We bury pipelines for operators in shallow water, and we keep hiring other people's trenchers to do it. I want our own: a water-jet trencher that the crane lowers astride a pipe already lying on the seabed, and that then works its way along it. It has to take pipe from 24 to 44 in, reach at least 1.5 m below the pipe's underside and open the trench to 3 m wide, in sand and in clay up to 200 kPa. Spoil must land beside the trench, not back in it. Water depth is 30 m, air temperature -10 to 45 °C. Don't mark the pipe coating, and don't put more than 1.5 t of submerged weight on the pipe. The operator needs to see the pipe and know depth and attitude. If the vessel loses power, a diver must be able to make it let go.

The deck slot is 8.5 by 4.3 m and the crane is good for 10 t at that reach, with a 25 t bow shackle (51 mm pin) on the hook. Allow for twice the weight when the ship heaves at launch. From the vessel you get 1,000 m3/h of water at 16 bar through two 6 in hoses with DN150 PN16 flanges, 50 l/min of oil at 160 bar, and 24 V. Oil, power and signals share one 124 mm umbilical.

We'll build one a year in our own steel fabrication yard, with a small machine shop beside it. There's no money for patterns or moulds, and no machine of ours can take a finished frame. Try to keep parts and labour under €500,000.

The designer's answer:

**What rides on what**

The largest pipe sets the layout. A 1,118 mm pipe has to pass up between whatever holds it, and the cutting tools must then get below it and meet under it. The first question is whether the machine stands on the seabed or on the pipe. Two 600 mm tracks outside a 3 m trench, with 300 mm of bank left on each side, make 4.8 m, and the deck slot is 4.3 m. The banks would also be freshly undercut. So it rides the pipe.

The frame is two 324 mm pipes, 1,340 mm apart, with plate webs arched over the pipeline. The arch radius is 620 mm against the pipe's 559, so 61 mm is left. An idle double-cone roller at each end runs on the crown and centres any diameter.

**Moving along without marking the coating**

Driven wheels would be simpler, but they put the squeeze on short contacts. About 33 kN on two 150 mm wheels is 110 N per mm of width. A jaw with three rubber-faced bars touches the pipe with two of them, and over two 990 mm pads the same force is 17 N/mm. I choose two clamps that walk: one grips while the other slides 440 mm on two 80 mm rods.

Each step cylinder is 63/36 mm. At 55 bar on its 31.2 cm² bore it pushes 17 kN, and at 80 bar on the 21.0 cm² rod side it pulls the same. Bush friction should leave 10 to 14 kN. The jets face outward at both ends, so their reactions oppose each other. If one end's jets alone act, that is 2 × 3 = 6 kN.

A jaw cylinder of 90 mm bore gives 102 kN at 160 bar. On 44 in pipe its working lever is 210 mm, so 21 kNm reaches pads about 0.64 m below the hinge: 33 kN a jaw. The linkage gains on smaller pipe, so a reducing valve on each jaw is set on deck for the diameter. At the weakest setting a jaw gives 23 kN, and 2 × 23 × 0.4 friction holds 18 kN against a 17 kN step. That is thin, and the friction has to be tested; below 0.37 the step's reducing valves must be set lower. The lowest bar is turned in by 16° to reach under the pipe and hold the machine down.

**Four swords on two axes**

A fixed pair of jet legs can't do the job: they must stand more than 1,118 mm apart to land, yet meet under the pipe to undercut it. So each of the four swords hangs on a boom that swings from a closed V, with tip centres about 0.5 m apart, to 5° outward, with tips 3.4 m apart. It also rakes 35° along the pipe to cut in.

- **Swing:** an 80/45 cylinder on a lever of about 310 mm with the V closed and 356 mm fully open. Outward it gives at least 80 × 0.31 = 25 kNm, inward 17 kNm. Holding a 485 kg sword outward in air needs about 4.8 kN × 0.4 m = 2 kNm; what the soil asks has to be tested.
- **Rake:** a 70/40 cylinder. Its lever is 480 mm upright and 684 mm at full rake. The weakest pull is 41.5 × 0.48 = 20 kNm; the jets need about 3 kN × 1.7 m = 5 kNm. The strongest push is 61.6 × 0.684 = 42 kNm, or 14 kN at the toe, and that sizes the sword's head. The top length of its suction tube has a 10 mm wall where the rest has 6. I estimate 255 MPa at the weld toes there, still to be proved by a load test. The cylinder stands on the frame while the sword swings, so its eyes are balls.

Both motions use cylinders directly, with load-holding valves as brakes. Geared hydraulic motors would add seals in sandy water for travel of only 35°.

**Dividing the water**

At 16 bar water leaves a nozzle at √(2 × 1.6 MPa / 1,025) = 56 m/s. With 26 nozzles of 7 mm bore a sword, 104 in all, the jets take 104 × 38.5 mm² × 56 m/s = 805 m3/h in theory, or about 725 if entry losses cost a tenth. Loose soil left in the trench would settle back, so each sword also has a suction tube with a 20 mm eductor jet that lifts spoil to an outlet facing outward. Those four take about 230 m3/h on the same terms. Together that is some 955 of the 1,000 supplied; with no losses at all it would be 1,058, and the pressure would sag to about 14 bar. A drum amidships shares the water out through 5 in hoses to the jets and 2 in hoses to the eductors, each 3.4 m or longer; a sword at full rake needs 3.3 m. Upright, the spare length makes the arches lean.

**Weight in two places**

Steel this size would crush a coating, so most of it has to float. Hollow aluminium boxes fail at 30 m: 0.3 MPa on a flat 3 mm panel 950 mm wide works out near 0.5 × 0.3 × (950/3)² = 15,000 MPa. I fill the 3 mm skins with closed-cell foam, 4.5 m3 in eight floats set high over the tubes. A leak then costs no lift.

In air I budgeted 7.3 t; the pieces add up to about 8.4 t. The launch load is therefore 2 × 82 = 164 kN. At the padeye, 25 mm with two 20 mm cheeks, the shackle pin bears at 164,000 / (51 × 65) = 49 MPa. The force runs through beam, struts and deck to two plates that reach over the crowns of the main tubes, where an 800 mm length has a 10 mm wall. I estimate 230 MPa there. The padeye hole sits 90 mm toward the hose end, over the centre of mass.

**Made once a year**

With no patterns, the structure is cut plate and sawn pipe in S355, welded and painted. Stainless throughout would cost several times as much by weight, so it is kept for nozzles, axles and a few other parts that wear or must stay bare, and anodes protect the rest. Mill pipe varies by 1 %, so the closed holes for the main tubes are 3.5 mm over size and the pipe is tacked to one side. The frame fits no machine, so bearing seats are turned beforehand and finished in line after welding, and shims take up the frame's length at the guide rods. The hinge and jaw pins are hard-chromed steel in greased bronze bushes with wipers. Valve tanks and electronics pod are machined aluminium.

Cylinders, valves, hoses, sonar, camera, lamp, altimeter and depth sensor are bought. The sonar's post stands 920 mm off centre, clear of the pipe. Hoses and leads pass through holes in the float cradles; each cylinder gets two hoses and an encoder lead. A walking step takes 28 l/min and four raking swords 16, within the 50 supplied. Moving both clamps at once would ask for 56, so they then go slower.

The frame is welded from the middle outward, then painted. Tanks and pod go on next, then rollers and clamps from below, booms, swords, and floats last. For service, the four driver boards lift out with the pod's lid, and nozzles unscrew.

**Letting go**

A 20 l accumulator keeps about 8 l of oil. Opening four jaws takes 4 × 0.84 l and swinging four swords out 4 × 0.73 l, 6.3 l together. One diver's valve sends it.

**Check against the brief**

The model that follows has neither the standby pump nor the deck cradle with its platform, which are asked for below. Both must be settled before it is released for building.

- **Pipe 24 to 44 in:** met at 44 in, where 1,118 mm passes between pads that open to 1,300. The smallest needs 33° of the jaws' 33.5°, which leaves about 6 mm at the pads for wear and squeeze, so the grip on 24 in is to be tested; if they give more than that, pads thicker than these 20 mm must be fitted for it.
- **1.5 m below the pipe:** met up to 28° of rake on 44 in pipe, the worst case, measured under the middle of the toe, with 1.86 m when the V is closed and the swords are upright; missed at the full 35°, where it is 1.3 m. The console must therefore hold the rake to 28° on the pass that sets the depth, reckoned from the encoders of rake and swing; the model has no such limit yet.
- **3 m width:** met, 3.4 m between tip centres.
- **Sand, 200 kPa clay, spoil thrown clear:** to be tested in both soils.
- **30 m, -10 to 45 °C:** foam and seals are chosen for it; to be tested.
- **Coating:** to be tested, above all under the rollers, where a clamp can press the smallest pipe with 25 kN, about 10 N/mm².
- **1.5 t submerged:** estimated at 1.1 t; to be trimmed in water.
- **Seeing pipe, depth and attitude:** depth and attitude met by the sensor fitted; the view of the pipe by camera and sonar in stirred-up water is to be tested.
- **Release:** met for the jaws, missed for buried swords. No swing moves a sword through settled soil, so the water pump must run, or the crane lifts 0.8 m and waits. A vessel without power has neither, so a standby pump with its own diesel must feed the hoses, and no pump may run, nor the crane lift, until the diver has opened the valve and swum clear of jets and swords. The standby pump's size has to be worked out and tested in soil, and it costs money and deck room.
- **Deck slot:** met, about 7.5 by 3.82 m. The machine can't stand on its swords and needs a deck cradle.
- **10 t:** met at rest by the tally of 8.4 t; to be weighed. Heave makes it 16.8 t on the hook, so you must tell us whether the crane's 10 t already allows for that.
- **Twice the weight at launch:** estimated at 230 MPa against the 355 MPa yield of S355; a proof lift has to confirm it.
- **Shackle:** met, 164 kN is 16.7 of its 25 t, and the 51 mm pin has a 54 mm hole.
- **Oil:** met, 28 + 16 = 44 of the 50 l/min, with cylinders for 160 bar.
- **24 V:** the electric parts run on it, or on 5 V that the driver boards make from it, and draw 260 W, or 11 A; the voltage lost along the umbilical has to be worked out.
- **Flanges and umbilical:** met, drilled to DN150 PN16, and a grip bored 122 mm to bite on 124.
- **Water:** estimated at 955 of the 1,000 m3/h; to be tested.
- **€500,000:** not costed; parts and labour must be priced before release, standby pump and deck cradle included. Painted S355, cut plate and pipe, and bought cylinders serve it.

One hazard stays open: the eductor valves and outlet flaps are worked by hand. They sit more than 3 m above the deck, so the deck cradle must be bolted down and carry a railed platform, from which they are set before launch with the pumps stopped. The slot leaves only 0.24 m a side, and the valves stand about 1.7 m in from the machine's side, so the platform must reach in over the machine and swing clear before the lift; its place has to be worked out, and until then valves and flaps can't be set safely.

design.py (build123d, millimetres) builds the pieces and their assembly, and ends with product, the parts list, where each made piece names the folder of its shop programs. Its other words: bodies: what moves as one, the first standing still; joins: how the copies of a body hold; joints: a tree, each at 0 in the pose drawn; stops: copies that meet at the end of a range; loops: pins that close a linkage; cables: drawn only; order: each copy with the way it comes from, and how far; show: about six seconds of the product at work; stands: false if it is held, hung or bolted down; mounted: what a wall, door or bench holds; digs: goes into the ground; carries: the load of its use; yearly: how many are made in a year; spec: the ratings, loads, sizes and flows of such a product; drives: what moves each axis; tools: tool points with their payload. Part 1 of 5:

FILE: design.py
"""Pipe-riding jet trencher for pipelines to 44 in: twin-tube frame, four jet swords, two walking clamps, eight floats."""

import functools
import math
from collections import defaultdict, namedtuple

from build123d import *


def chord(d, off):
    """Half the width of a circle at that distance from its centre."""
    return math.sqrt(d * d / 4 - off * off)


def pipe_hole(d):
    """The hole for a mill pipe, which is sold 1 % over or under its size; DN150 gets the 170.5 of EN 1092-1."""
    return d + (2 if d < 100 else 2.5 if d < 200 else 3.5)


def pipe_seat(d):
    """A pipe is tacked against one side of its hole, so far off the hole's centre."""
    return (pipe_hole(d) - d) / 2 - 0.1


# X runs along the pipeline. Sizes describe the corner at +X, +Y; heights count from the axis of the main tubes.
DATUM_Z = 3013
LINE_Z = -580  # the axis of the 1,118 mm pipeline that it rides
GAP, PLASMA_GAP = 0.4, 2  # round a turned piece that is welded into a hole cut by laser, and by plasma
PIN_PLAY = 0.4  # pins in the cut holes of welded lugs; the boom's hinge is bored in line after welding

# Frame: S355, fillet-welded all round with a throat of 0.7 of the thinner wall; mitres are butt-welded
MAIN_D, MAIN_WALL, MAIN_Y, MAIN_END = 324, 6, 670, 2950  # DN300 pipe
CAN_WALL, CAN_X, CAN_WRAP = 10, 400, 30  # the machine hangs by a thicker length amidships, and the lifting plates reach over it to so many degrees above its side
SLEEVE_WALL, SLEEVE_X, SLEEVE_L, SLEEVE_ARC = 8, 550, 290, 179  # two rolled half shells, with a root gap for each seam
SLEEVE_D = MAIN_D + 2 * SLEEVE_WALL
PLATE_T, THIN_T, THICK_T, HEAVY_T = 15, 12, 20, 25
DECK_Z, WEB_LOW, ARCH_R = 190, -130, 620
DECK_TOP = DECK_Z + HEAVY_T
CENTRE_PLATE_X, INNER_PLATE_X, OUTER_PLATE_X, BULKHEAD_X = 220, 700, 1700, 2630
DRAIN_D, TEST_PLUG_Z = 30, 90  # main tubes and portals are welded tight; each main tube is tried with air, dosed with inhibitor and plugged
END_DECK_X, END_DECK_Y, TUBE_RIB_X = 2545, 380, 2490
CENTRE_DECK_L, CENTRE_DECK_W, DECK_WINDOW, DECK_WINDOW_Y = 480, 1520, (320, 440), 340
PORTAL_D, PORTAL_WALL, PORTAL_X, KNEE_Z, PORTAL_Z, KNEE = 273, 8, 2795, 610, 840, 45  # DN250 pipe
LEG_WALL = 16
PORTAL_Y = MAIN_Y - (PORTAL_Z - KNEE_Z)
LEG_L, SHOULDER_L = KNEE_Z - DECK_TOP, (PORTAL_Z - KNEE_Z) * math.sqrt(2)
BOX_W, BOX_H, BEAM_WALL = 200, 100, 10  # the lifting beam
BEAM_Z, BEAM_L = 525, 1300
STRUT_D, STRUT_WALL, STRUT_FOOT, STRUT_HEAD = 76.1, 5, (180, MAIN_Y, DECK_TOP), (52, 580, BEAM_Z - BOX_H / 2)
STRUT_WAY = Vector(STRUT_HEAD) - Vector(STRUT_FOOT)
STRUT_LEAN = STRUT_WAY.get_angle(Vector(0, 0, 1))
PADEYE_T, PADEYE_Z, PADEYE_R, SHACKLE_D = 25, 1200, 90, 54  # for a 25 t bow shackle with a 51 mm pin
PADEYE_X = -90  # over the centre of mass, which the supply pipes and the davit draw toward end A
TIE_D, TIE_WALL = 101.6, 5
LOW_TIE_D, LOW_TIE_WALL, LOW_TIE_AT = 60.3, 4, (1010, 235)
BRACE_W = 140  # each leg of the V between a side rail and the two sleeves, measured along the machine
BOSS_D, BOSS_L, BOSS_THREAD = 32, 42, 26  # tapped M16, welded in flush wherever a bolt meets a hollow section
ANODE, ANODE_AT, SWORD_ANODE_Z, JAW_ANODE_AT = (200, 50, 80), (350, 110), -420, (690, -425)  # every moving steel body has its own

# Floats
FLOAT_X0, FLOAT_X1, FLOAT_Z0, FLOAT_Z1 = 820, 2460, 350, 1300
FLOAT_CREASE, FLOAT_SHOULDER, FLOAT_TOP_X0, FLOAT_TOP_X1 = 715, 985, 1360, 2050
INNER_Y0, INNER_Y1, OUTER_Y0, OUTER_Y1 = 410, 790, 980, 1500
CHINE_Y = OUTER_Y1 - (FLOAT_CREASE - FLOAT_Z0)
SKIN_T, SKIN_R, FOAM_DENSITY = 3, 6, 100  # kg/m3
INNER_W = INNER_Y1 - INNER_Y0 - 2 * SKIN_T
FLOAT_SIDE = [(FLOAT_X0, FLOAT_Z0), (FLOAT_X0, FLOAT_SHOULDER), (FLOAT_TOP_X0, FLOAT_Z1), (FLOAT_TOP_X1, FLOAT_Z1), (FLOAT_X1, FLOAT_SHOULDER), (FLOAT_X1, FLOAT_Z0)]
FLOAT_SECTION = [(OUTER_Y1, FLOAT_Z1 + 50), (OUTER_Y1, FLOAT_CREASE), (CHINE_Y, FLOAT_Z0), (OUTER_Y0 - 50, FLOAT_Z0), (OUTER_Y0 - 50, FLOAT_Z1 + 50)]
FILL_D, FILL_X, FILL_Z, FILL_BOSS_D, FILL_BOSS_L = 22, 1700, 1240, 45, 16  # the foam goes in here
INNER_CRADLE_X, OUTER_CRADLE_X, CRADLE_Y, INNER_HORN, OUTER_HORN, CRADLE_TOOTH = 950, 2200, INNER_Y0 + 15, 155, 110, 80
DUCT_Y, DUCT_Z, DUCT_D = 885, 240, 120  # the hoses pass through the cradles here
BRIDGE_W = 80
KEY, KEY_LEAD, KEY_PLAY, KEY_Y = (45, 22), 10, 3, (600, 1012)  # under each float, astride its inner cradle
BEARER, BEARER_WALL, BEARER_Y, BEARER_X0, BEARER_X1 = 60, 4, (INNER_Y0 + 30, 1100), 900, 2320
STRAP_W, STRAP_T, INNER_STRAP_X, OUTER_STRAP_X, RATCHET = 50, 3, 1010, 2270, (130, 66, 42)

# Water: every seam of a pipe is welded through and tried at 1.5 times the working pressure
DRUM_D, DRUM_WALL, DRUM_L, DRUM_Z, DRUM_CAP_T, DRUM_SADDLE_Y = 324, 10, 1240, 770, 20, 417
HALF_DRUM_L = (DRUM_L - PADEYE_T) / 2  # the padeye parts the drum in two
SUPPLY_D, SUPPLY_WALL, SUPPLY_Y, SUPPLY_Z, SUPPLY_X = 168, 5, 300, 350, 3305  # DN150 pipe
SUPPLY_LEAD, SUPPLY_R, SUPPLY_RISE, SET_IN = 700, 500, 35, 125
SUPPLY_SLOPE = (DRUM_Z - SUPPLY_Z - 2 * SUPPLY_R * (1 - math.cos(math.radians(SUPPLY_RISE)))) / math.sin(math.radians(SUPPLY_RISE))
SUPPLY_RUN = SUPPLY_X - SET_IN - SUPPLY_LEAD - 2 * SUPPLY_R * math.sin(math.radians(SUPPLY_RISE)) - SUPPLY_SLOPE * math.cos(math.radians(SUPPLY_RISE))
SUPPLY_PATH = [SUPPLY_LEAD, (SUPPLY_R, SUPPLY_RISE), SUPPLY_SLOPE, (SUPPLY_R, -SUPPLY_RISE), SUPPLY_RUN]
BRANCH_D, BRANCH_WALL, BRANCH_Y, BRANCH_ROLL = 141, 7, 520, 36  # DN125 pipe
BRANCH_PATH = [130, (400, 55), 215]
STAY_D, STAY_WALL = 60.3, 4
TAP_Y, TAP_RISE, TAP_L = 150, 20, 540  # the pipes that feed the eductors
COCK_D, COCK_L, COCK_NECK, SPINDLE_D, SPINDLE_L, HANDLE = 124, 180, 85, 20, 18, (290, 32, 8)
FLANGE_D, FLANGE_PCD, FLANGE_BOLTS, FLANGE_BOLT, FLANGE_HOLE = 285, 240, 8, 20, 22  # EN 1092-1 DN150 PN16
GASKET_T, GASKET_SEAT = 3, 2.5  # as cut, and as squeezed
HOSE_D, THIN_HOSE_D, OIL_HOSE_D, MAIN_HOSE_D, PILOT_HOSE_D, LEAD_D, TRUNK_D, GUARD_D, LOOM_D, WIRE_D = 155, 72, 16, 20, 12, 8, 14, 48, 4, 2
UNION_D, UNION_L, UNION_LUG, FERRULE_D = 200, 300, (34, 30, 44), 176
TAIL_D, TAIL_L, TAIL_BORE = 92, 110, 44
TAIL_THREAD, TAIL_LEAD, TAIL_SEAT, TAIL_GRIP = 59.6, 2.309, 58, 18  # G 2, with a 60 degree cone
STEM_L, STEM_FLANGE_T, STEM_CLAMP_D, STEM_CLAMP_L, STEM_BITE = 300, 26, 235, 215, 2
SUPPLY_HOSE_D, SUPPLY_HOSE_BORE, SUPPLY_HOSE_PATH, SUPPLY_HOSE_SPLAY = 190, 152, [230, (250, 90), 670], 9

# Boom: its frame lies on the rake axis, x along the pipeline, y outward along that axis, z up along the sword
PIVOT, VEE = (2850, 1160, -108), 17.5
BOOM = Pos(PIVOT) * Rot(-VEE, 0, 0)
BOOM_X = PORTAL_X - PIVOT[0]
HINGE_N, HINGE_W = -245, 740
HINGE = (BOOM * Pos(BOOM_X, HINGE_N, HINGE_W)).position
SWING_RANGE = (-1, 22.5)  # from the closed V to 5 degrees outward of upright
FACE_N, FACE_X0, FACE_TOP, FACE_R = -195, -305, 585, 125
FACE_BACK = FACE_N - HEAVY_T
CHEEK_T, CHEEK_R, BACK_N, BACK_TOP = 40, 105, -295, 490  # the boom is a closed box
ROOF_WAY = Vector(0, FACE_BACK - BACK_N, FACE_TOP - 10 - BACK_TOP)  # along the underside of its roof
CROWN_W, CROWN_Z = 100, HINGE_W + 112  # ties the cheeks over the hinge, so that they share the rake cylinder's push
# The hinge pin is fixed in the frame's boss and the bushes ride in the boom's cheeks, 280 apart: 30 N/mm2 with the rake cylinder stalled
SWING_PIN_D, SWING_BUSH_D, SWING_BOSS_D, SWING_BOSS_L, SWING_LUG_X = 100, 115, 140, 190, 78
CHEEK_BOSS_D, CHEEK_BOSS_L, LOCK_SCREW, LOCK_SCREW_L, LOCK_DEPTH, GREASE_WAY_D = 150, 80, 16, 30, 8, 5
LUG_R, LUG_LOW, LUG_HIGH, LUG_GAP = SWING_BOSS_D / 2 + 30, KNEE_Z - 270, KNEE_Z + 40, 2 * SWING_LUG_X - THICK_T
LUG_ROOT = Vector(PORTAL_X, MAIN_Y + chord(PORTAL_D, LUG_GAP / 2), LUG_LOW)
LUG_SLOPE = (HINGE - LUG_ROOT).get_angle(Vector(0, 1, 0)) - math.degrees(math.asin(LUG_R / (HINGE - LUG_ROOT).length))
LUG_FLOOR = Pos(HINGE) * Rot(LUG_SLOPE, 0, 0) * Pos(0, 0, -SWING_BOSS_D / 2)  # where the floor between the lugs meets the boss
LUG_ROOF_Z = LUG_HIGH - 10
BUSH_L, BUSH_FLANGE, BUSH_PRESS, BUSH_PLAY, END_PLAY = 60, 8, 0.09, 0.1, 1
BUSH_EASE = 0.15  # on the bore, which closes by 0.08 as the bush is pressed in
CHROME_UM = 40  # hard chrome: a pin for a bore of the nominal size is turned under by as much, so that it keeps its play
SEAL_D, SEAL_T, SEAL_BITE = {60: 70, 80: 90, 100: 115, 140: 155}, 5, 1.2  # by shaft: a wiper in the mouth of every bush keeps the sand out
NIPPLE_THREAD, NIPPLE_LEAD, NIPPLE_OFF = 10, 1, 20  # DIN 71412 A M10x1, between the two bushes of each housing
CHEEK_BOSS_X = SWING_BOSS_L / 2 + END_PLAY + BUSH_FLANGE
BOOM_CHEEK_X, SWING_PIN_L = CHEEK_BOSS_X + 2 + CHEEK_T / 2, 2 * (CHEEK_BOSS_X + CHEEK_BOSS_L + 3)
AXLE_D, AXLE_FILLET, AXLE_COLLAR_D, AXLE_SPIGOT_D, AXLE_SPIGOT_L = 140, 7, 185, 100, FACE_N - BACK_N + PLATE_T - 6
HUB_D, HUB_BORE, HUB_L, HUB_BUSH_L, HUB_FLANGE = 190, 160, 238, 70, 16  # the flange is deep enough for the axle's fillet and the seal
JOURNAL_L = HUB_L + 2 * HUB_FLANGE + END_PLAY
AXLE_COLLAR_L = -FACE_N - JOURNAL_L / 2
AXLE_L = AXLE_SPIGOT_L + AXLE_COLLAR_L + JOURNAL_L
CAP_D, CAP_PCD, CAP_BOLTS = 196, 92, 8

# Sword, in the boom's frame with the sword upright
RAKE_POSE, RAKE_RANGE = {"A near": 27.5, "A far": 25, "B near": 2.5, "B far": 1}, (0, 35)
JET_D, JET_WALL, SUCTION_D, SUCTION_WALL = 168, 7, 244, 6  # DN150 and 9 5/8 in pipe
HEAD_WALL = 10  # the top length of the suction tube carries the rake cylinder's push from shelf and gussets to the head plates
TUBE_GAP = 200
JET_X, SUCTION_X = (TUBE_GAP + JET_D) / 2, -(TUBE_GAP + SUCTION_D) / 2
FLANGE_Z, SHELF_Z, TIP_R, TOE_Z, GORE_TURN = 150, 180, 200, -2950, 30
GORE_L = 2 * TIP_R * math.tan(math.radians(GORE_TURN / 2))
JET_TOP = FLANGE_Z + THICK_T - 7
JET_L = JET_TOP - TOE_Z - TIP_R + GORE_L / 2
TOE_L = JET_X - TIP_R + GORE_L / 2 + TUBE_GAP / 2 - THIN_T
NOZZLE_FIRST, NOZZLE_PITCH, NOZZLE_ROW, NOZZLE_SPREAD = -520, 190, 12, 25
NOZZLE_THREAD, NOZZLE_LEAD = 26.4, 1.814  # G 3/4
NOZZLE_SHANK, NOZZLE_AF, NOZZLE_HEX, NOZZLE_L, NOZZLE_TIP, NOZZLE_BORE, NOZZLE_INLET, NOZZLE_THROAT = 22, 36, 14, 36, 24, 7, 16, 14
RELIEF_D, RELIEF_W = 23.6, 3
SOCKET_D, SOCKET_L, SOCKET_PROUD = 38, 26, 10
THROAT_Z, THROAT_L, THROAT_D, FOOT_Z = -2320, 240, 190, -2950
SUCTION_TOP = SHELF_Z + THICK_T - 6
SUCTION_LENGTHS = 3  # butt-welded end to end
SUCTION_L, FOOT_L = (SUCTION_TOP - THROAT_Z - THROAT_L) / SUCTION_LENGTHS, THROAT_Z - FOOT_Z
GRILLE_T, GRILLE_RIM = 8, 20
GRILLE_BAR, GRILLE_PITCH = 12, 76
FEED_D, FEED_WALL, FEED_OFFSET, FEED_ANGLE, FEED_R = 76.1, 5, 190, 128, 140  # DN65 pipe
FEED_WAY = Vector(math.cos(math.radians(FEED_ANGLE)), math.sin(math.radians(FEED_ANGLE)), 0)
FEED_AT = Vector(SUCTION_X, 0, 0) + FEED_WAY * FEED_OFFSET
FEED_CROSS, FEED_CROSS_Z, FEED_YAW, FEED_CLIP_Z = 400, 138, 13, (-650, -1850)
ELBOW_R, LANCE_Z, LANCE_D, LANCE_L, LANCE_BORE, LANCE_JET = 64, -2440, 76, 165, 50, 20
FEED_PATH = [FEED_CROSS_Z - FEED_R - LANCE_Z - ELBOW_R, (FEED_R, 90), FEED_CROSS - 2 * FEED_R, (FEED_R, -90), 90]
WEB_TOP, WEB_L, WEB_T, WEB_FACE = -1280, 1440, 5, 50
PAD_W, PAD_L, PAD_T, PAD_Z, PAD_BOLT_Z = 210, 1370, 25, -2025, (-1430, -2590)
PAD_HOLE_D, THIMBLE_D, THIMBLE_BORE, THIMBLE_HEAD_D, THIMBLE_HEAD_T = 30, 24, 17, 44, 4  # the pad grows 5 mm in the sun
HEAD_PLATE_N, HEAD_PLATE_Z, HEAD_HORN_X = 50, (-240, 135), -68
SHELF_D, SHELF_X, SHELF_N, GUSSET_H = 344, -585, (-50, 100), SHELF_Z - HEAD_PLATE_Z[0]
MOUTH_D, MOUTH_WALL, MOUTH_Z, MOUTH_L, MOUTH_TURN = 324, 6, 290, 500, 45  # spoil outlet DN300
STUB_L = MOUTH_Z - SHELF_Z - THICK_T
FLAP_D, FLAP_T, FLAP_OPEN, FLAP_PIN, FLAP_EYE_R = 330, 6, 82, (197, -25), 22
WASHER, DISC_SPRING, DISC_SPRINGS, DISC_PITCH = (30, 17, 3), (31.5, 16.3, 1.75), 4, 2  # DIN 2093 A, 2.45 high when free: 3.4 kN, or 20 N m against the flap's 7
HEADER_D, HEADER_WALL, HEADER_Z, HEADER_N0, HEADER_N1, HEADER_SET_IN, HEADER_YAW = 194, 6, 390, -470, 118, 55, 15
INLET_N, INLET_LEAN = -330, 5  # the union stays off the boom's boss with the rake cylinder fully in
NECK_FLANGE_Z = FLANGE_Z + THICK_T + GASKET_SEAT
NECK_L, INLET_L = HEADER_Z - HEADER_SET_IN - NECK_FLANGE_Z - 7, 140

# Cylinders: bore, rod, pin distance closed, stroke; 160 bar
Ram = namedtuple("Ram", "bore rod closed stroke")
RAKE_RAM, SWING_RAM, JAW_RAM, STEP_RAM = Ram(70, 40, 1270, 400), Ram(80, 45, 562, 145), Ram(90, 50, 470, 190), Ram(63, 36, 665, 440)
OIL_BAR, WATER_BAR = 160, 16
STEP_BAR = (55, 80)  # reduced, on the bore and on the rod side: 17 kN each way, so that the walk can't overload a sword
BARREL_WALL, BARREL_START, ROD_CLEAR, VALVE_BLOCK, PORT_PITCH = 7.5, 58, 62, (40, 50, 110), 34
BAND_W, BAND_Z = 12, (205, 270)  # the bands that hold the feed tube to a rake cylinder
EYE_PIN_D, EYE_R, EYE_W, EAR_R, EAR_H, EAR_BASE = 30, 32, 40, 40, 65, 100
EAR_Y = EYE_W / 2 + END_PLAY + PLATE_T / 2
BALL_D, BALL_W, BALL_NECK, BALL_EYE_R, BALL_EYE_W = 60, 68, 35, 42, 30
RAM_EAR_N = BALL_W / 2 + END_PLAY + PLATE_T / 2
RAM_BASE_X, RAM_N, RAM_W, RAM_EYE_X, RAM_EYE_N, RAM_EAR_R = 1090, 100, 480, -490, 25, 46
RAM_BASE = (BOOM * Pos(RAM_BASE_X - PIVOT[0], RAM_N, RAM_W)).position
SWING_RAM_X, SWING_BASE_Y, SWING_EAR_W = 2595, 440, 385
PIN_HEAD_T, KEEPER_OUT, PIN_PROUD = 8, 10, 4

# Clamps. The linkage gains on smaller pipelines, so each jaw's reducing valve is set on deck: 160 bar for 44 in, 120 for 36 in, 85 for 30 in, 60 for 24 in.
# A jaw then presses with 33 to 23 kN; a clamp holds 18 kN or more at a friction of 0.4, and wedges the pipeline into the rollers with 25 kN at most.
JAW_FORCE, ROLLER_FORCE = 33000, 25000
CLAMP_X, STEP_BASE_X, STEP_Z = 1200, 80, DECK_TOP + EAR_H
GUIDE_D, GUIDE_Y, GUIDE_Z, GUIDE_BUSH_D, HOUSING_D, HOUSING_L = 80, 130, 90, 95, 120, 500
GUIDE_SPAN, SHIM_T = OUTER_PLATE_X - INNER_PLATE_X - PLATE_T, 3
GUIDE_L = GUIDE_SPAN - SHIM_T
# A spigot through the plate carries each end of a guide rod; its bolt only draws the rod up, on bare metal
SPIGOT_D, SPIGOT_PLAY, SPIGOT_L, SPIGOT_BORE, SPIGOT_HEAD, ROD_SOCKET_L, ROD_TAP_L = 40, 0.05, 36, 22, (64, 10), 25, 65
PIN_D, JAW_BUSH_D, JAW_Y, JAW_Z, JAW_HUB_L, JAW_EYE_R, YOKE_EYE_R = 60, 72, 390, 35, 282, 80, 65
JAW_CHEEK_X, JAW_RANGE = 115, (-9.5, 33.5)  # positive closes: open, 1,300 between the pads; they grip 44 in at 0, 36 in at 10.5, 30 in at 20.5 and 24 in at 33
YOKE_X = JAW_HUB_L / 2 + BUSH_FLANGE + END_PLAY + THICK_T / 2
LEVER_L, LEVER_TIP_R, LEVER_LEAN, JAW_RAM_X, ANCHOR_Y, ANCHOR_Z, PIN_WINDOW_D = 310, 34, 41, 58, 310, 325, 90
ANCHOR_W, ANCHOR_T = EAR_BASE + 20, 40  # solid flat bar under the jaw cylinder's ears, with 8 mm throats to the yokes
JAW_FACE, JAW_PAD_T, BAR_L, BAR_H, BAR_T, BAR_WALL, BAR_PITCH, MAT_T = 555, 20, 960, 100, 50, 6, 155, 5
BACK_Y, HEEL_TURN = JAW_FACE + JAW_PAD_T + BAR_T, 16  # the lowest bar is turned in under the pipeline, and holds the machine down
BACK_L, BACK_TOP_Z, BACK_R, BAR_BOLTS = 420, 220, 36, [(x, z) for x in (-170, 170) for z in (-20, 20)]
KNEE_DROP, HEEL_L = BACK_Y * math.tan(math.radians(HEEL_TURN / 2)), 65  # from a bar's middle to the back plate's fold, and on to its lower edge
CHEEK_INSIDE = [(330, -65), (382, -145), (462, -226), (545, -335)]  # 12 or more off every pipeline that the pads touch
CHEEK_OUTSIDE, CHEEK_CLEAR = [(715, -675), (745, -400), (720, -260), (650, -190), (500, -50)], 6  # off the main tube with the jaw open
JAW_WEB_L, JAW_WEB_LEAN, JAW_RIB_W = 165, 25, 75
ROLLER_X, ROLLER_Z, ROLLER_L, ROLLER_CORE_D, ROLLER_BORE, ROLLER_SEAT_L = 2400, 60, 444, 90, 68, BUSH_L + 4
TYRE_D, TYRE_WAIST, TYRE_RIM, TYRE_GAP, GLUE_LINE = 240, 130, 22, 60, 0.1  # polyurethane, 95 Shore A: 10 N/mm2 where the pipeline touches it
TYRE_L = (ROLLER_L - TYRE_GAP) / 2
HANGER_Y = ROLLER_L / 2 + BUSH_FLANGE + END_PLAY + THICK_T / 2
BRACKET_Z, BRACKET_H, BRACKET_BOLTS = 118, 132, [(y, z) for y in (-205, 205) for z in (-35, 35)]

# Valve tanks and pod
VOLTS, COIL_WATTS, LAMP_WATTS = 24, 15, 20
TRAY_W, TANK_X, POD_X, TRAY_TOP = 400, 1950, 2420, DECK_Z + THIN_T
BLOCK, VALVES, VALVE_PITCH = (430, 146, 115), 7, 50
CAVITY_THREAD, CAVITY_LEAD, CAVITY_THREAD_L, CAVITY_MOUTH_D = 22.2, 1.814, 16, 25  # size 10 four-way cavity, 7/8-14 UNF
CAVITY_STEPS = [(20.4, 22.4), (19.05, 38.1), (17.48, 54), (15.88, 80)]  # each bore and where it ends
CAVITY_CONE = 30
LEVEL = {"B": 18, "P": 34, "A": 50, "T": 76}  # depth of each oil way under the top of the block
GALLERY_Y = {"P": 32, "T": 0}
PORT_THREAD, PORT_LEAD, PORT_DEPTH, OIL_WAY_D = 16.7, 1.337, 12, 6  # G 3/8
REGULATOR_L, SHUTTLE_L, SHUTTLE_DROP, REDUCER_L, REDUCER_REACH, TRANSDUCER_L, TRANSDUCER_REACH, TEE_REACH = 50, 40, 45, 50, 65, 30, 55, 24
LOOM_SOCKET_X, LOOM_SOCKET, SERVICE_LOOP_D = -183, (20, 85), 7
ZINC, ZINC_STUD_L, TANK_ZINC_AT, POD_ZINC_AT = (45, 40), 14, (-40, 80), (72, 72)  # each housing has its own anode; its masked joints and tie bolts bond lid, wall and base
TANK_H, TANK_ROOM, TANK_ROOM_R, CORD_D, CORD_GROOVE, CORD_LAND = 130, (390, 90), 12, 4, (5, 3.1), 4  # the cord is squeezed 22 % and fills 81 % of its groove
TIE_BOLTS = [(x, y) for x in (-175, -75, 75, 175) for y in (-62, 62)]
TANK_FEET = [(x, y) for x in (-200, 200) for y in (-50, 50)]
POD_FEET = [(x, y) for x in (-45, 45) for y in (-100, 100)]
POD_D, POD_WALL, POD_L, POD_CAP_D, POD_CAP_T, POD_SPIGOT, POD_PCD = 200, 8, 160, 250, 24, 20, 224
POD_BORE = POD_D - 2 * POD_WALL
O_RING, GROOVE_D, GROOVE_W, GROOVE_Z = (175, 5), 176, 6, POD_CAP_T + 8
BOARD, BOARD_HOLES, BOARDS, SPACER_L, FIRST_SPACERS = (130, 100, 1.6), [(x, y) for x in (-60, 60) for y in (-45, 45)], 4, 15, 3
BOARD_PLUGS = {"supply": (-22, -1), "instrument": (22, -1), "coils": (-18, 1), "encoders": (24, 1)}  # x, and the long edge that each faces
POD_PLUG_PCD, ACCUMULATOR, COMPENSATOR = 116, (229, 880), (150, 480)
POD_SOCKETS = ["umbilical", "lamp", "camera", "tank B", "altimeter", "tank A", "depth gauge", "sonar"]
PROBE_AT, PROBE_D, PROBE_L = (-80, 0), 12, POD_L - 2 * POD_SPIGOT - 2
NECK_H, SAFETY_BLOCK, RELEASE_BODY, RELEASE_DRAIN_L, RELEASE_HANDLE = 30, (90, 70, 70), (44, 44, 70), 20, 140
PLUG_THREAD, PLUG_D, PLUG_L, SMALL_PLUG_THREAD, SMALL_PLUG_D, SMALL_PLUG_L, FITTING_L = 20, 32, 55, 12, 20, 40, 35
TRUNK_PLUG_THREAD, TRUNK_PLUG_D, TRUNK_SOCKETS = 24, 38, ("tank A", "tank B")  # 30 ways are used: 14 coils, 4 commons, 8 signals, 5 V and ground twice

# Davit and sensors at end A
DAVIT_X, DAVIT_Y, DAVIT_Z, DAVIT_DIP, DAVIT_GAP = 3290, 100, 1220, 12, 80
GRIP, GRIP_BOLT_Y, GRIP_SPLIT, GRIP_SEAT, GRIP_HOLE_D, GRIP_HEAD_D, UMBILICAL_D = (230, 80, 155), 84, 2, 27, 17.5, 26, 124
GRIP_BITE, GRIP_EYE_D, GRIP_EYE_Z = 2, 26, 110
UMBILICAL_PATH = [345, (300, 56), (1600, 22), 600]
UMBILICAL_IN, WRAP_T, WRAP_FROM, WRAP_TO, LACES = 300, 2, 0.3, 0.72, 9
BUOY_D, BUOY_AT, BUOY_NECK, LANYARD_D = 540, (4000, 0, -345), 70, 32
SENSOR_BAR, SENSOR_WALL, SENSOR_Z = 90, 6, -45
SONAR_ROOT_Y, SONAR_BAR_Z = 750, -80  # the near header swings over the sonar's bar at full rake
POST_AT = {1: (3560, 920), -1: (3340, MAIN_Y)}  # the sonar's post stands outside the open jaws, so that the pipeline can't meet it; the camera's
SONAR_WAY = Vector(POST_AT[1][0] - SENSOR_BAR / 2 - MAIN_END - PLATE_T, POST_AT[1][1] - SONAR_ROOT_Y)
SONAR_SPLAY, CAMERA_BAR_L = SONAR_WAY.get_angle(Vector(1, 0, 0)), POST_AT[-1][0] - SENSOR_BAR / 2 - MAIN_END - PLATE_T
SONAR_BAR_L, BAR_FLANGE_W = SONAR_WAY.length / 2 - THIN_T, 165  # two like halves, flanged together
BAR_FLANGE_BOLTS = [(x, y) for x in (-62, 62) for y in (-62, 62)]
POST_TOP, POST_L, POST_FOOT_D, SONAR_BOLT_Y = 55, 270, 190, 72
CAMERA, LAMP, FOOT_TAP_L, CLEAR_16 = (60, 150), (70, 100), 24, 17.5  # each is aimed about one bolt through its post, which then clamps it
DEPTH_GAUGE_X, DEPTH_GAUGE_Z, GAUGE_BOLT_Y, GAUGE_FLANGE_T, GAUGE_SADDLE = 2170, -204, 42, 10, (110, 64)  # two bolts line its axes up with the frame's
ALTIMETER_STUD_L = 35
ALTIMETER_Y, ALTIMETER_Z, ANGLE_W, ANGLE_L = 890, 60, 100, 80  # amidships on the far side, where neither sword nor pipeline crosses its beam

UPWARD, DOWNWARD = (Align.CENTER, Align.CENTER, Align.MIN), (Align.CENTER, Align.CENTER, Align.MAX)
PITCH = {3: 0.5, 8: 1.25, 10: 1.5, 12: 1.75, 16: 2, 20: 2.5}
HOLE_SAW = {LANCE_D: 76.2, SOCKET_D: 38.1}  # inch sizes, for turned pieces; the holes for pipes are milled
HEXAGON = {8: (13, 5.3), 10: (16, 6.4), 12: (18, 7.5), 16: (24, 10), 20: (30, 12.5)}  # ISO 4017: across flats, head height


def ring_of(pcd, count, first=0.0):
    return [(pcd / 2 * math.cos(a), pcd / 2 * math.sin(a)) for a in (math.radians(first + 360 * k / count) for k in range(count))]


# ---- Drilled holes: depth is that of the full diameter; a tapped hole is drawn at its major diameter

Drilled = namedtuple("Drilled", "at along d depth tap pitch tap_depth", defaults=(0, 0, 0))


def tapped(at, along, size, length, pitch=None, depth=None):
    pitch = pitch or PITCH[size]
    return Drilled(tuple(at), tuple(along), round(size - pitch, 1), depth or length + 3 * pitch, size, pitch, length)


def tapped_plate(spots, size, t, pitch=None):
    return [tapped((x, t / 2, z), (0, -1, 0), size, t + 2 * (pitch or PITCH[size]), pitch) for x, z in spots]


def radial(d, z, angle=0.0):
    """A point on the skin of a tube along z, and the way in."""
    way = Vector(math.cos(math.radians(angle)), math.sin(math.radians(angle)), 0)
    return tuple(way * (d / 2) + Vector(0, 0, z)), tuple(-way)


def branch_hole(d, z, angle, branch):
    size, off = (HOLE_SAW[branch], 0) if branch in HOLE_SAW else (pipe_hole(branch), pipe_seat(branch))
    return Drilled(*radial(d, z + off, angle), size, d / 2 - chord(d, branch / 2) + 22)


def boss_hole(at, along):
    return Drilled(at, along, BOSS_D + GAP, 10)


def keeper_r(pin):
    return pin / 2 + KEEPER_OUT


NOZZLE_ROWS = [[(JET_TOP - NOZZLE_FIRST + NOZZLE_PITCH * (k + row / 2), way * NOZZLE_SPREAD) for k in range(NOZZLE_ROW)] for row, way in enumerate((1, -1))]
JET_HOLES = [branch_hole(JET_D, z, angle, SOCKET_D) for row in NOZZLE_ROWS for z, angle in row]
GORE_HOLES = [branch_hole(JET_D, GORE_L / 2, 0, SOCKET_D)]
FOOT_HOLES = [branch_hole(SUCTION_D, LANCE_Z - FOOT_Z, 0, LANCE_D)]
LANCE_HOLES = [Drilled(*radial(LANCE_D, FEED_OFFSET - ELBOW_R), LANCE_JET, LANCE_D / 2 - LANCE_BORE / 2 + 6)]
HEADER_HOLES = [branch_hole(HEADER_D, -HEADER_N0, 180, BRANCH_D), branch_hole(HEADER_D, INLET_N - HEADER_N0, -INLET_LEAN, BRANCH_D)]
DRUM_HOLES = [branch_hole(DRUM_D, y - PADEYE_T / 2, angle, d) for y, angle, d in ((SUPPLY_Y, -90, SUPPLY_D), (BRANCH_Y, -90, BRANCH_D), (BRANCH_Y, 90, BRANCH_D))]
DRUM_HOLES += [branch_hole(DRUM_D, TAP_Y - PADEYE_T / 2, s * (90 - TAP_RISE), FEED_D) for s in (1, -1)]
FLANGE_SPOTS = ring_of(FLANGE_PCD, FLANGE_BOLTS, 180 / FLANGE_BOLTS)
JET_FLANGE_HOLES = tapped_plate(FLANGE_SPOTS, FLANGE_BOLT, THICK_T)
AXLE_HOLES = [tapped((x, y, AXLE_L), (0, 0, -1), 12, 24) for x, y in ring_of(CAP_PCD, CAP_BOLTS)]
EAR_HOLES = tapped_plate([(0, -keeper_r(EYE_PIN_D))], 8, PLATE_T)
LEVER_HOLES = tapped_plate([(0, LEVER_L - keeper_r(EYE_PIN_D))], 8, PLATE_T)
RAM_EAR_HOLES = tapped_plate([(-keeper_r(EYE_PIN_D), 0)], 8, PLATE_T)
RAKE_LEVER_HOLES = tapped_plate([(RAM_EYE_X, RAM_W - keeper_r(EYE_PIN_D))], 8, PLATE_T)
END_PLATE_HOLES = tapped_plate([(s * MAIN_Y, TEST_PLUG_Z) for s in (1, -1)], PORT_THREAD, PLATE_T, PORT_LEAD)
HINGE_BOSS_HOLES = [tapped(*radial(SWING_BOSS_D, SWING_BOSS_L / 2), LOCK_SCREW, (SWING_BOSS_D - SWING_PIN_D) / 2 + 5)]
GREASE_DEPTH = SWING_PIN_L / 2 - CHEEK_BOSS_X - CHEEK_BOSS_L / 2
HINGE_PIN_HOLES = [Drilled(*radial(SWING_PIN_D, SWING_PIN_L / 2), LOCK_SCREW + 0.5, LOCK_DEPTH - 0.5),
                   *(tapped((0, 0, z), (0, 0, s), NIPPLE_THREAD, 10, NIPPLE_LEAD, GREASE_DEPTH + 4) for z, s in ((0, 1), (SWING_PIN_L, -1))),
                   *(Drilled(*radial(SWING_PIN_D, z, 90), GREASE_WAY_D, SWING_PIN_D / 2) for z in (GREASE_DEPTH, SWING_PIN_L - GREASE_DEPTH))]
YOKE_HOLES = tapped_plate([(s * JAW_Y, JAW_Z + keeper_r(PIN_D)) for s in (1, -1)], 8, THICK_T)
HANGER_HOLES = tapped_plate([(keeper_r(PIN_D), 0)], 8, THICK_T)
SPIGOT_HOLES = [Drilled((s * GUIDE_Y, PLATE_T / 2, GUIDE_Z), (0, -1, 0), SPIGOT_D, PLATE_T + 1) for s in (1, -1)]
BAR_HOLES = [boss_hole((BAR_T / 2, z, BAR_L / 2 + x), (-1, 0, 0)) for x, z in BAR_BOLTS]
DAVIT_HEAD_HOLES = tapped_plate([(0, s * GRIP_BOLT_Y) for s in (1, -1)], 16, THICK_T)
BRACKET_HOLES = tapped_plate(BRACKET_BOLTS, 16, THICK_T)
FILL_BOSS_HOLES = [tapped((0, 0, FILL_BOSS_L), (0, 0, -1), NOZZLE_THREAD, FILL_BOSS_L + 2 * NOZZLE_LEAD, NOZZLE_LEAD)]
SHELF_HOLES = [Drilled((ALTIMETER_Y - MAIN_Y - MAIN_D / 2, 0, ANGLE_L / 2), (0, 1, 0), CLEAR_16, THIN_T + 1)]
POST_HOLES = [boss_hole((s * SENSOR_BAR / 2, 0, POST_TOP - SENSOR_Z), (-s, 0, 0)) for s in (1, -1)]
POST_SLEEVE_HOLES = [Drilled((0, 0, 0), (0, 0, 1), CLEAR_16, SENSOR_BAR + 1)]
GAUGE_SADDLE_HOLES = [tapped((s * GAUGE_BOLT_Y, 0, DEPTH_GAUGE_Z), (0, 0, 1), 10, 18) for s in (1, -1)]
BOSS_HOLES = [tapped((0, 0, 0), (0, 0, -1), 16, BOSS_THREAD)]
VALVE_X = [VALVE_PITCH * (k - (VALVES - 1) / 2) for k in range(VALVES)]
VALVE_SIDE = [1, -1, 1, 1, -1, 1, -1]  # the side on which each valve's ports lie: two jaws, step, two rakes, two swings
SIDE_PORTS = [tapped((x, s * BLOCK[1] / 2, BLOCK[2] - LEVEL[way]), (0, -s, 0), PORT_THREAD, PORT_DEPTH, PORT_LEAD) for x, s in zip(VALVE_X, VALVE_SIDE) for way in "BA"]
# What stands in each valve's ports, from the block outward. The regulator is always in the line to the cylinder's bore, where it can't intensify the
# pressure: that is B on a jaw, which closes as its cylinder extends, and A on all others. The shuttles open jaws and swings.
JAW_PORTS = {"A": ["Shuttle valve", "Hose fitting"], "B": ["Reducing valve", "Flow regulator"]}
GAUGED_JAW_PORTS = {**JAW_PORTS, "B": ["Reducing valve", "Pressure transducer", "Flow regulator"]}
STEP_PORTS = {"A": ["Reducing valve", "Flow regulator"], "B": ["Reducing valve", "Hose fitting"]}
RAKE_PORTS = {"A": ["Flow regulator"], "B": ["Hose fitting"]}
SWING_PORTS = {"A": ["Shuttle valve", "Flow regulator"], "B": ["Hose fitting"]}
STACKS = [JAW_PORTS, GAUGED_JAW_PORTS, STEP_PORTS, RAKE_PORTS, RAKE_PORTS, SWING_PORTS, SWING_PORTS]
STACK_L = {"Shuttle valve": SHUTTLE_L, "Reducing valve": REDUCER_L, "Pressure transducer": TRANSDUCER_L, "Flow regulator": REGULATOR_L, "Hose fitting": FITTING_L}
RELEASED = [valve for valve, ports in enumerate(STACKS) if "Shuttle valve" in ports["A"]]
END_PORTS = [tapped((s * BLOCK[0] / 2, GALLERY_Y[way], BLOCK[2] - LEVEL[way]), (-s, 0, 0), PORT_THREAD, PORT_DEPTH, PORT_LEAD, BLOCK[0] / 2 + 0.5) for s in (1, -1) for way in "PT"]
DRAIN_PORT = END_PORTS[1]  # T at the outer end
OIL_WAYS = [Drilled(h.at, h.along, OIL_WAY_D, BLOCK[1] / 2 - 4) for h in SIDE_PORTS]
FEED_WAYS = [Drilled((x, BLOCK[1] / 2, BLOCK[2] - LEVEL["P"]), (0, -1, 0), OIL_WAY_D, BLOCK[1] / 2 - 4) for x in VALVE_X]  # across the P gallery, then plugged
LOOM_SOCKET_HOLES = [tapped((LOOM_SOCKET_X, 0, BLOCK[2]), (0, 0, -1), 8, 12)]
TANK_ZINC_HOLES = [tapped((-BLOCK[0] / 2, *TANK_ZINC_AT), (1, 0, 0), 10, ZINC_STUD_L + 3)]
BLOCK_FOOT_HOLES = [tapped((x, y, 0), (0, 0, 1), 10, 18) for x, y in TANK_FEET]
TIE_HOLES = [tapped((x, y, BLOCK[2]), (0, 0, -1), 8, 21) for x, y in TIE_BOLTS]
LID_PLUG, LID_OIL, LID_SENSORS = (175, 0), (-178, 0), [*((x * 0.9, 0) for x in VALVE_X), (-120, -30)]  # the last is the grip pressure's
TANK_LID_HOLES = tapped_plate([LID_PLUG], TRUNK_PLUG_THREAD, THIN_T, 1.5) + tapped_plate([LID_OIL], PORT_THREAD, THIN_T, PORT_LEAD) + tapped_plate([(x, -y) for x, y in LID_SENSORS], SMALL_PLUG_THREAD, THIN_T, 1.5)
TANK_LID_HOLES += [Drilled((x, THIN_T / 2, y), (0, -1, 0), 9, THIN_T + 1) for x, y in TIE_BOLTS]
POD_CAP_H = POD_CAP_T + POD_SPIGOT
POD_BOLTS, POD_PLUGS = ring_of(POD_PCD, 4), dict(zip(POD_SOCKETS, [(0, 0), *ring_of(POD_PLUG_PCD, len(POD_SOCKETS) - 1, 15)]))
POD_BASE_HOLES = [*(tapped((x, y, 0), (0, 0, 1), 10, 16, depth=19) for x, y in POD_FEET), *(tapped((x, y, POD_CAP_T), (0, 0, -1), 8, POD_CAP_T + 3) for x, y in POD_BOLTS)]
POD_LID_HOLES = [*(Drilled((x, y, 0), (0, 0, 1), 9, POD_CAP_T + 1) for x, y in POD_BOLTS), tapped((*POD_ZINC_AT, 0), (0, 0, 1), 10, 16, depth=19),
                 *(tapped((x, y, 0), (0, 0, 1), TRUNK_PLUG_THREAD if socket in TRUNK_SOCKETS else PLUG_THREAD, 18, 1.5, POD_CAP_H + 1) for socket, (x, y) in POD_PLUGS.items()),
                 *(tapped((x, y, POD_CAP_H), (0, 0, -1), 3, 7) for x, y in BOARD_HOLES), tapped((*PROBE_AT, POD_CAP_H), (0, 0, -1), 8, 11)]


def grease_hole(d, bore, length):
    return [tapped(*radial(d, length / 2 - NIPPLE_OFF), NIPPLE_THREAD, (d - bore) / 2 + 3, NIPPLE_LEAD)]


def keeper_hole(pin):
    return [Drilled((keeper_r(pin), 0, -PIN_HEAD_T), (0, 0, 1), 9, PIN_HEAD_T + 1)]


# ---- Features, which act on the part being built. Plates lie in XZ; tubes and turned pieces stand along z.


def drill(holes):
    for hole in holes:
        with Locations(Plane(hole.at, z_dir=-Vector(hole.along))):
            Cylinder(hole.d / 2, hole.depth, align=DOWNWARD, mode=Mode.SUBTRACT)
            if hole.tap:
                Cylinder(hole.tap / 2, hole.tap_depth, align=DOWNWARD, mode=Mode.SUBTRACT)
        if hole.d < 26:
            with Locations(Plane(Vector(hole.at) + Vector(hole.along) * hole.depth, z_dir=hole.along)):
                Cone(hole.d / 2, 0, hole.d / 2 / math.tan(math.radians(59)), align=UPWARD, mode=Mode.SUBTRACT)


def annulus(d, bore):
    with BuildSketch() as s:
        Circle(d / 2)
        Circle(bore / 2, mode=Mode.SUBTRACT)
    return s.sketch


def hollow_section(w, h, wall):
    with BuildSketch() as s:
        RectangleRounded(w, h, 2 * wall)
        RectangleRounded(w - 2 * wall, h - 2 * wall, wall, mode=Mode.SUBTRACT)
    return s.sketch


def mitre(length, start, end):
    """Saws both ends; a positive angle raises the cut by its tangent toward +x."""
    for z, angle, keep in ((0, start, Keep.TOP), (length, end, Keep.BOTTOM)):
        split(bisect_by=Plane((0, 0, z), z_dir=(-math.sin(math.radians(angle)), 0, math.cos(math.radians(angle)))), keep=keep)


def pipe(d, wall, length, start=0.0, end=0.0):
    extrude(annulus(d, d - 2 * wall).moved(Pos(0, 0, -d)), amount=length + 2 * d)
    mitre(length, start, end)


def centre_line(path):
    """Straights and (radius, angle) bends in XZ, from the origin along +z; a positive angle turns toward +x."""
    at, heading, edges = Vector(), Vector(0, 0, 1), []
    for move in path:
        if isinstance(move, tuple):
            radius, angle = move
            mid = heading.rotate(Axis.Y, angle / 2)
            edges.append(Edge.make_tangent_arc(at, heading, at + mid * (2 * radius * math.sin(math.radians(abs(angle) / 2)))))
            heading = heading.rotate(Axis.Y, angle)
        else:
            edges.append(Edge.make_line(at, at + heading * move))
        at = edges[-1] @ 1
    return Wire(edges)


def bent_pipe(d, wall, path):
    sweep(annulus(d, d - 2 * wall), path=centre_line(path))


def turn(profile, mode=Mode.ADD):
    """Revolves (radius, z) corners about z."""
    revolve(Face(Wire.make_polygon([(r, 0, z) for r, z in profile])), Axis.Z, mode=mode)


def holes(spots, d):
    with Locations(*spots):
        Circle(d / 2, mode=Mode.SUBTRACT)


def disc(at, r):
    with Locations(at):
        Circle(r)


def outline(*corners):
    area = sum(a[0] * b[1] - a[1] * b[0] for a, b in zip(corners, corners[1:] + corners[:1]))
    Polygon(*(corners if area > 0 else corners[::-1]), align=None)


def lobe(a, b, centre, r):
    """A lug that stands on the line a-b and closes round a centre, its flanks tangent to the radius."""
    side, tangents = math.copysign(1, (b[0] - a[0]) * (centre[1] - a[1]) - (b[1] - a[1]) * (centre[0] - a[0])), []
    for (x, y), way in ((b, side), (a, -side)):
        angle = math.atan2(y - centre[1], x - centre[0]) + way * math.acos(r / math.hypot(x - centre[0], y - centre[1]))
        tangents.append((centre[0] + r * math.cos(angle), centre[1] + r * math.sin(angle)))
    outline(a, b, tangents[0], centre, tangents[1])
    disc(centre, r)


def round_plate(d, t, bore=0, spots=(), hole=0):
    with BuildPart() as p:
        with BuildSketch(Plane.XZ):
            Circle(d / 2)
            if bore:
                holes([(0, 0)], bore)
            if spots:
                holes(spots, hole)
        extrude(amount=t / 2, both=True)
    return p.part


def square_plate(w, h, t, corner, spots=(), hole=0):
    with BuildPart() as p:
        with BuildSketch(Plane.XZ):
            RectangleRounded(w, h, corner)
            if spots:
                holes(spots, hole)
        extrude(amount=t / 2, both=True)
    return p.part


def sawn_pipe(d, wall, length, start=0.0, end=0.0, drilled=()):
    with BuildPart() as p:
        pipe(d, wall, length, start, end)
        drill(drilled)
    return p.part


def sawn_box(w, h, wall, length, drilled=()):
    with BuildPart() as p:
        extrude(hollow_section(w, h, wall), amount=length)
        drill(drilled)
    return p.part


def mirrored(part):
    with BuildPart() as p:
        add(part)
        mirror(about=Plane.XZ, mode=Mode.REPLACE)
    return p.part


def boss(d, bore, length, drilled=()):
    """A turned bearing housing with a lead-in at both ends; its seats are finished in line after welding."""
    with BuildPart() as p:
        extrude(annulus(d, bore), amount=length)
        chamfer(p.edges().filter_by(GeomType.CIRCLE), 1)
        drill(drilled)
    return p.part


def bush(bore, seat, flange, length, flange_t=BUSH_FLANGE):
    """A flanged bush: the flange lies below z = 0 and is recessed for the seal, the pressed shank lies above."""
    inner, outer, recess, floor = (bore + BUSH_EASE) / 2, (seat + BUSH_PRESS) / 2, SEAL_D[bore] / 2, SEAL_T - BUSH_FLANGE
    with BuildPart() as p:
        turn([(recess + 0.5, -flange_t), (flange / 2, -flange_t), (flange / 2, 0), (outer, 0), (outer, length - 3), (outer - 1, length), (inner + 1, length), (inner, length - 1),
              (inner, floor + 0.5), (inner + 0.5, floor), (recess, floor), (recess, 0.5 - flange_t)])
    return p.part


def thimble(bore, d, length, head_d, head_t, lead):
    """A headed sleeve round a bolt: the head lies below z = 0."""
    with BuildPart() as p:
        turn([(bore / 2, -head_t), (head_d / 2, -head_t), (head_d / 2, 0), (d / 2, 0), (d / 2, length - lead), (d / 2 - lead, length), (bore / 2, length)])
    return p.part


def wiper(shaft):
    """Its case is pressed in down to z = 0; its lip looks outward, along z."""
    case, heel, lip = SEAL_D[shaft] / 2 + 0.02, shaft / 2 + 0.5, (shaft - SEAL_BITE) / 2
    with BuildPart() as p:
        turn([(heel, 0), (case, 0), (case, SEAL_T - 0.5), (heel + 2, SEAL_T - 0.5), (heel + 1.5, SEAL_T - 2), (lip + 0.5, SEAL_T - 0.5), (lip, SEAL_T - 1), (heel, 2)])
    return p.part


def pin(d, grip, under_um=0):
    """A pin whose head is screwed to its fork, so that it turns only in the bushes."""
    r, head, length = (d - BUSH_PLAY) / 2 - under_um / 1000, keeper_r(d) + 9, grip + PIN_PROUD
    with BuildPart() as p:
        turn([(0, -PIN_HEAD_T), (head - 1, -PIN_HEAD_T), (head, 1 - PIN_HEAD_T), (head, 0), (r, 0), (r, length - 3), (r - 1, length), (0, length)])
        drill(keeper_hole(d))
    return p.part


# ---- Frame


def make_main_tube():
    return sawn_pipe(MAIN_D, MAIN_WALL, MAIN_END - CAN_X)


def make_centre_can():
    """Butt-welded between two main tubes, with the seams ground flush."""
    return sawn_pipe(MAIN_D, CAN_WALL, 2 * CAN_X)


def make_lifting_plate():
    """Lies over the crowns of both cans, so that it lifts them by their sides."""
    toe = Vector(MAIN_D / 2, 0).rotate(Axis.Z, CAN_WRAP)
    heel, top = toe + toe.normalized() * PLATE_T, DECK_TOP - THICK_T
    half = [(MAIN_Y, WEB_LOW), (MAIN_Y, 0), (MAIN_Y + heel.X, heel.Y), (CENTRE_DECK_W / 2, top)]
    with BuildPart() as p:
        with BuildSketch(Plane.XZ):
            outline(*half, *((-y, z) for y, z in half[::-1]))
            holes([(0, LINE_Z)], 2 * ARCH_R)
            holes([(s * MAIN_Y, -pipe_seat(MAIN_D)) for s in (1, -1)], pipe_hole(MAIN_D))
        extrude(amount=PLATE_T / 2, both=True)
    return p.part


def make_tube_sleeve():
    """One half shell, which starts on +x."""
    with BuildPart() as p:
        with BuildSketch(Plane.XZ):
            with Locations((MAIN_D / 2, 0)):
                Rectangle(SLEEVE_WALL, SLEEVE_L, align=(Align.MIN, Align.MIN))
        revolve(axis=Axis.Z, revolution_arc=SLEEVE_ARC)
    return p.part

def cross_web(seat):
    """The web between the main tubes, arched over the pipeline and seated on their inner halves."""
    with BuildPart() as p:
        with BuildSketch(Plane.XZ):
            outline((-MAIN_Y, WEB_LOW), (MAIN_Y, WEB_LOW), (MAIN_Y, DECK_Z), (-MAIN_Y, DECK_Z))
            holes([(0, LINE_Z)], 2 * ARCH_R)
            holes([(s * MAIN_Y, 0) for s in (1, -1)], seat)
        extrude(amount=PLATE_T / 2, both=True)
        drill(SPIGOT_HOLES)
    return p.part


def make_cross_plate():
    return cross_web(MAIN_D)


def make_sleeve_plate():
    return cross_web(SLEEVE_D)


def end_web(bore=0, bolts=(), drilled=()):
    with BuildPart() as p:
        with BuildSketch(Plane.XZ):
            edge = MAIN_Y + DECK_Z
            outline((-edge, DECK_Z), (-edge, 0), (-MAIN_Y, WEB_LOW), (MAIN_Y, WEB_LOW), (edge, 0), (edge, DECK_Z))
            for s in (1, -1):
                disc((s * MAIN_Y, 0), DECK_Z)
            holes([(0, LINE_Z)], 2 * ARCH_R)
            if bore:
                holes([(s * MAIN_Y, -pipe_seat(MAIN_D)) for s in (1, -1)], bore)
                holes(bolts, 18)
        extrude(amount=PLATE_T / 2, both=True)
        drill(drilled)
    return p.part


def make_bulkhead():
    return end_web(pipe_hole(MAIN_D), [(y, BRACKET_Z + z) for y, z in BRACKET_BOLTS])


def make_end_plate():
    return end_web(drilled=END_PLATE_HOLES)


def make_tube_rib():
    """Keeps a main tube round next to its bulkhead."""
    return round_plate(2 * DECK_Z, THIN_T, pipe_hole(MAIN_D))


def make_end_deck():
    return square_plate(MAIN_END + PLATE_T - END_DECK_X, MAIN_Y + DECK_Z - END_DECK_Y, HEAVY_T, 10)


def make_centre_deck():
    with BuildPart() as p:
        with BuildSketch(Plane.XZ):
            RectangleRounded(CENTRE_DECK_L, CENTRE_DECK_W, 30)
            with GridLocations(0, 2 * DECK_WINDOW_Y, 1, 2):
                RectangleRounded(*DECK_WINDOW, 80, mode=Mode.SUBTRACT)
        extrude(amount=THICK_T / 2, both=True)
    return p.part


def make_end_rib():
    """Takes the roller bracket's moment from the bulkhead to the end plate."""
    return square_plate(MAIN_END - BULKHEAD_X - PLATE_T / 2, DECK_Z, THIN_T, 10)


def make_portal_leg():
    return sawn_pipe(PORTAL_D, LEG_WALL, LEG_L, end=-KNEE / 2)


def make_portal_shoulder():
    return sawn_pipe(PORTAL_D, PORTAL_WALL, SHOULDER_L, KNEE / 2, -KNEE / 2)


def make_portal_top():
    return sawn_pipe(PORTAL_D, PORTAL_WALL, 2 * PORTAL_Y, KNEE / 2, -KNEE / 2)


def make_hinge_lug():
    with BuildPart() as p:
        with BuildSketch(Plane.XZ):
            lobe((LUG_ROOT.Y, LUG_LOW), (LUG_ROOT.Y, LUG_HIGH), (HINGE.Y, HINGE.Z), LUG_R)
            holes([(HINGE.Y, HINGE.Z)], SWING_BOSS_D + GAP)
        extrude(amount=THICK_T / 2, both=True)
    return p.part


def lug_cover(side, middle):
    """Closes the two lugs to a box: it runs back from the boss to the leg, so far at its sides and in its middle."""
    sag = side - middle
    radius = (LUG_GAP**2 / 4 + sag**2) / (2 * sag)
    with BuildPart() as p:
        with BuildSketch(Plane.XZ):
            Rectangle(LUG_GAP, side - 2, align=(Align.CENTER, Align.MAX))
            holes([(0, -middle - radius)], 2 * radius)
            holes([(0, 45 - middle)], DRAIN_D)
        extrude(amount=PLATE_T / 2, both=True)
    return p.part


LUG_ROOF_Y = HINGE.Y - chord(SWING_BOSS_D, HINGE.Z - LUG_ROOF_Z)


def make_hinge_floor():
    return lug_cover(*((LUG_FLOOR.position.Y - y) / math.cos(math.radians(LUG_SLOPE)) for y in (LUG_ROOT.Y, MAIN_Y + PORTAL_D / 2)))


def make_hinge_roof():
    return lug_cover(LUG_ROOF_Y - LUG_ROOT.Y, LUG_ROOF_Y - MAIN_Y - PORTAL_D / 2)


def make_hinge_boss():
    return boss(SWING_BOSS_D, SWING_PIN_D, SWING_BOSS_L, HINGE_BOSS_HOLES)


def make_hinge_bush():
    return bush(SWING_PIN_D, SWING_BUSH_D, SWING_BOSS_D, CHEEK_BOSS_L - SEAL_T - 1)


def make_hinge_pin():
    """Locked in the frame's boss by a set screw in a pocket, and greased from both ends."""
    with BuildPart() as p:
        Cylinder((SWING_PIN_D - BUSH_PLAY) / 2 - CHROME_UM / 1000, SWING_PIN_L, align=UPWARD)
        chamfer(p.edges().filter_by(GeomType.CIRCLE), 2)
        drill(HINGE_PIN_HOLES)
    return p.part


def cradle(outrigger):
    """Stands on a main tube, parts the two floats with a tooth and follows the outer one's chine."""
    rise = INNER_HORN if outrigger else OUTER_HORN  # the rake cylinder sweeps past the outer one
    horn = (CHINE_Y + rise, FLOAT_Z0 + rise)
    with BuildPart() as p:
        with BuildSketch(Plane.XZ):
            outline((CRADLE_Y, FLOAT_Z0), (INNER_Y1, FLOAT_Z0), (INNER_Y1, FLOAT_Z0 + CRADLE_TOOTH), (OUTER_Y0, FLOAT_Z0 + CRADLE_TOOTH), (OUTER_Y0, FLOAT_Z0), (CHINE_Y, FLOAT_Z0),
                    horn, (horn[0] + 35, horn[1] - 35), (CHINE_Y + 10, 255), (MAIN_Y + 180, 40), (MAIN_Y - 180, 40), (CRADLE_Y, FLOAT_Z0 - BEARER))
            if outrigger:
                lobe((MAIN_Y + 180, 40), (CHINE_Y - 100, 250), (RAM_BASE.Y, RAM_BASE.Z), 80)
            holes([(MAIN_Y, 0)], MAIN_D)
            holes([(DUCT_Y, DUCT_Z)], DUCT_D)
            with Locations(*((y, FLOAT_Z0 - BEARER / 2) for y in BEARER_Y)):
                Rectangle(BEARER + GAP, BEARER, mode=Mode.SUBTRACT)
        extrude(amount=THIN_T / 2, both=True)
    return p.part


def make_inner_cradle():
    return cradle(True)


def make_outer_cradle():
    return cradle(False)


def make_bearer():
    return sawn_box(BEARER, BEARER, BEARER_WALL, BEARER_X1 - BEARER_X0)


def make_side_rail():
    return sawn_pipe(TIE_D, TIE_WALL, 2 * INNER_CRADLE_X - THIN_T)


def make_lower_rail():
    return sawn_pipe(LOW_TIE_D, LOW_TIE_WALL, 2 * INNER_CRADLE_X - THIN_T)


RAIL_WAY = Vector(0, RAM_BASE.Y - MAIN_Y, RAM_BASE.Z)


def make_rail_brace():
    """Takes the rake cylinders' push from the side rail to the sleeves. Its legs aim at the rail's axis, so that only shear goes into the rail's wall."""
    reach, foot, head = RAIL_WAY.length, SLEEVE_D / 2, RAIL_WAY.length - TIE_D / 2
    spread = INNER_PLATE_X / (reach - foot)
    outer, crotch = TIE_D / 2 * spread + BRACE_W / 2, reach - BRACE_W / 2 / spread - TIE_D / 2
    with BuildPart() as p:
        with BuildSketch(Plane.XZ) as half:
            outline((0, crotch), (INNER_PLATE_X - BRACE_W / 2, foot), (INNER_PLATE_X + BRACE_W / 2, foot), (outer, head), (0, head))
            mirror(about=Plane.YZ)
            fillet(half.vertices().filter_by(lambda v: abs(v.X) < 1 and v.Y < head - 1), 40)
        extrude(amount=PLATE_T / 2, both=True)
    return p.part


def make_duct_grommet():
    bore, seat, rim, groove, w = DUCT_D / 2 - 6, DUCT_D / 2, DUCT_D / 2 + 10, THIN_T / 2, THIN_T / 2 + 5
    with BuildPart() as p:
        turn([(bore, -w), (rim, -w), (rim, -groove), (seat, -groove), (seat, groove), (rim, groove), (rim, w), (bore, w)])
    return p.part


def make_ram_ear():
    reach = RAM_BASE_X - INNER_CRADLE_X - THIN_T / 2
    with BuildPart() as p:
        with BuildSketch(Plane.XZ):
            lobe((-reach, -52), (-reach, 52), (0, 0), RAM_EAR_R)
            holes([(0, 0)], EYE_PIN_D + PIN_PLAY)
        extrude(amount=PLATE_T / 2, both=True)
        drill(RAM_EAR_HOLES)
    return p.part


def make_ear():
    with BuildPart() as p:
        with BuildSketch(Plane.XZ):
            lobe((-EAR_BASE / 2, -EAR_H), (EAR_BASE / 2, -EAR_H), (0, 0), EAR_R)
            holes([(0, 0)], EYE_PIN_D + PIN_PLAY)
        extrude(amount=PLATE_T / 2, both=True)
        drill(EAR_HOLES)
    return p.part


def make_eye_pin():
    return pin(EYE_PIN_D, 2 * EAR_Y + PLATE_T, CHROME_UM)


def make_ball_pin():
    return pin(EYE_PIN_D, 2 * RAM_EAR_N + PLATE_T, CHROME_UM)
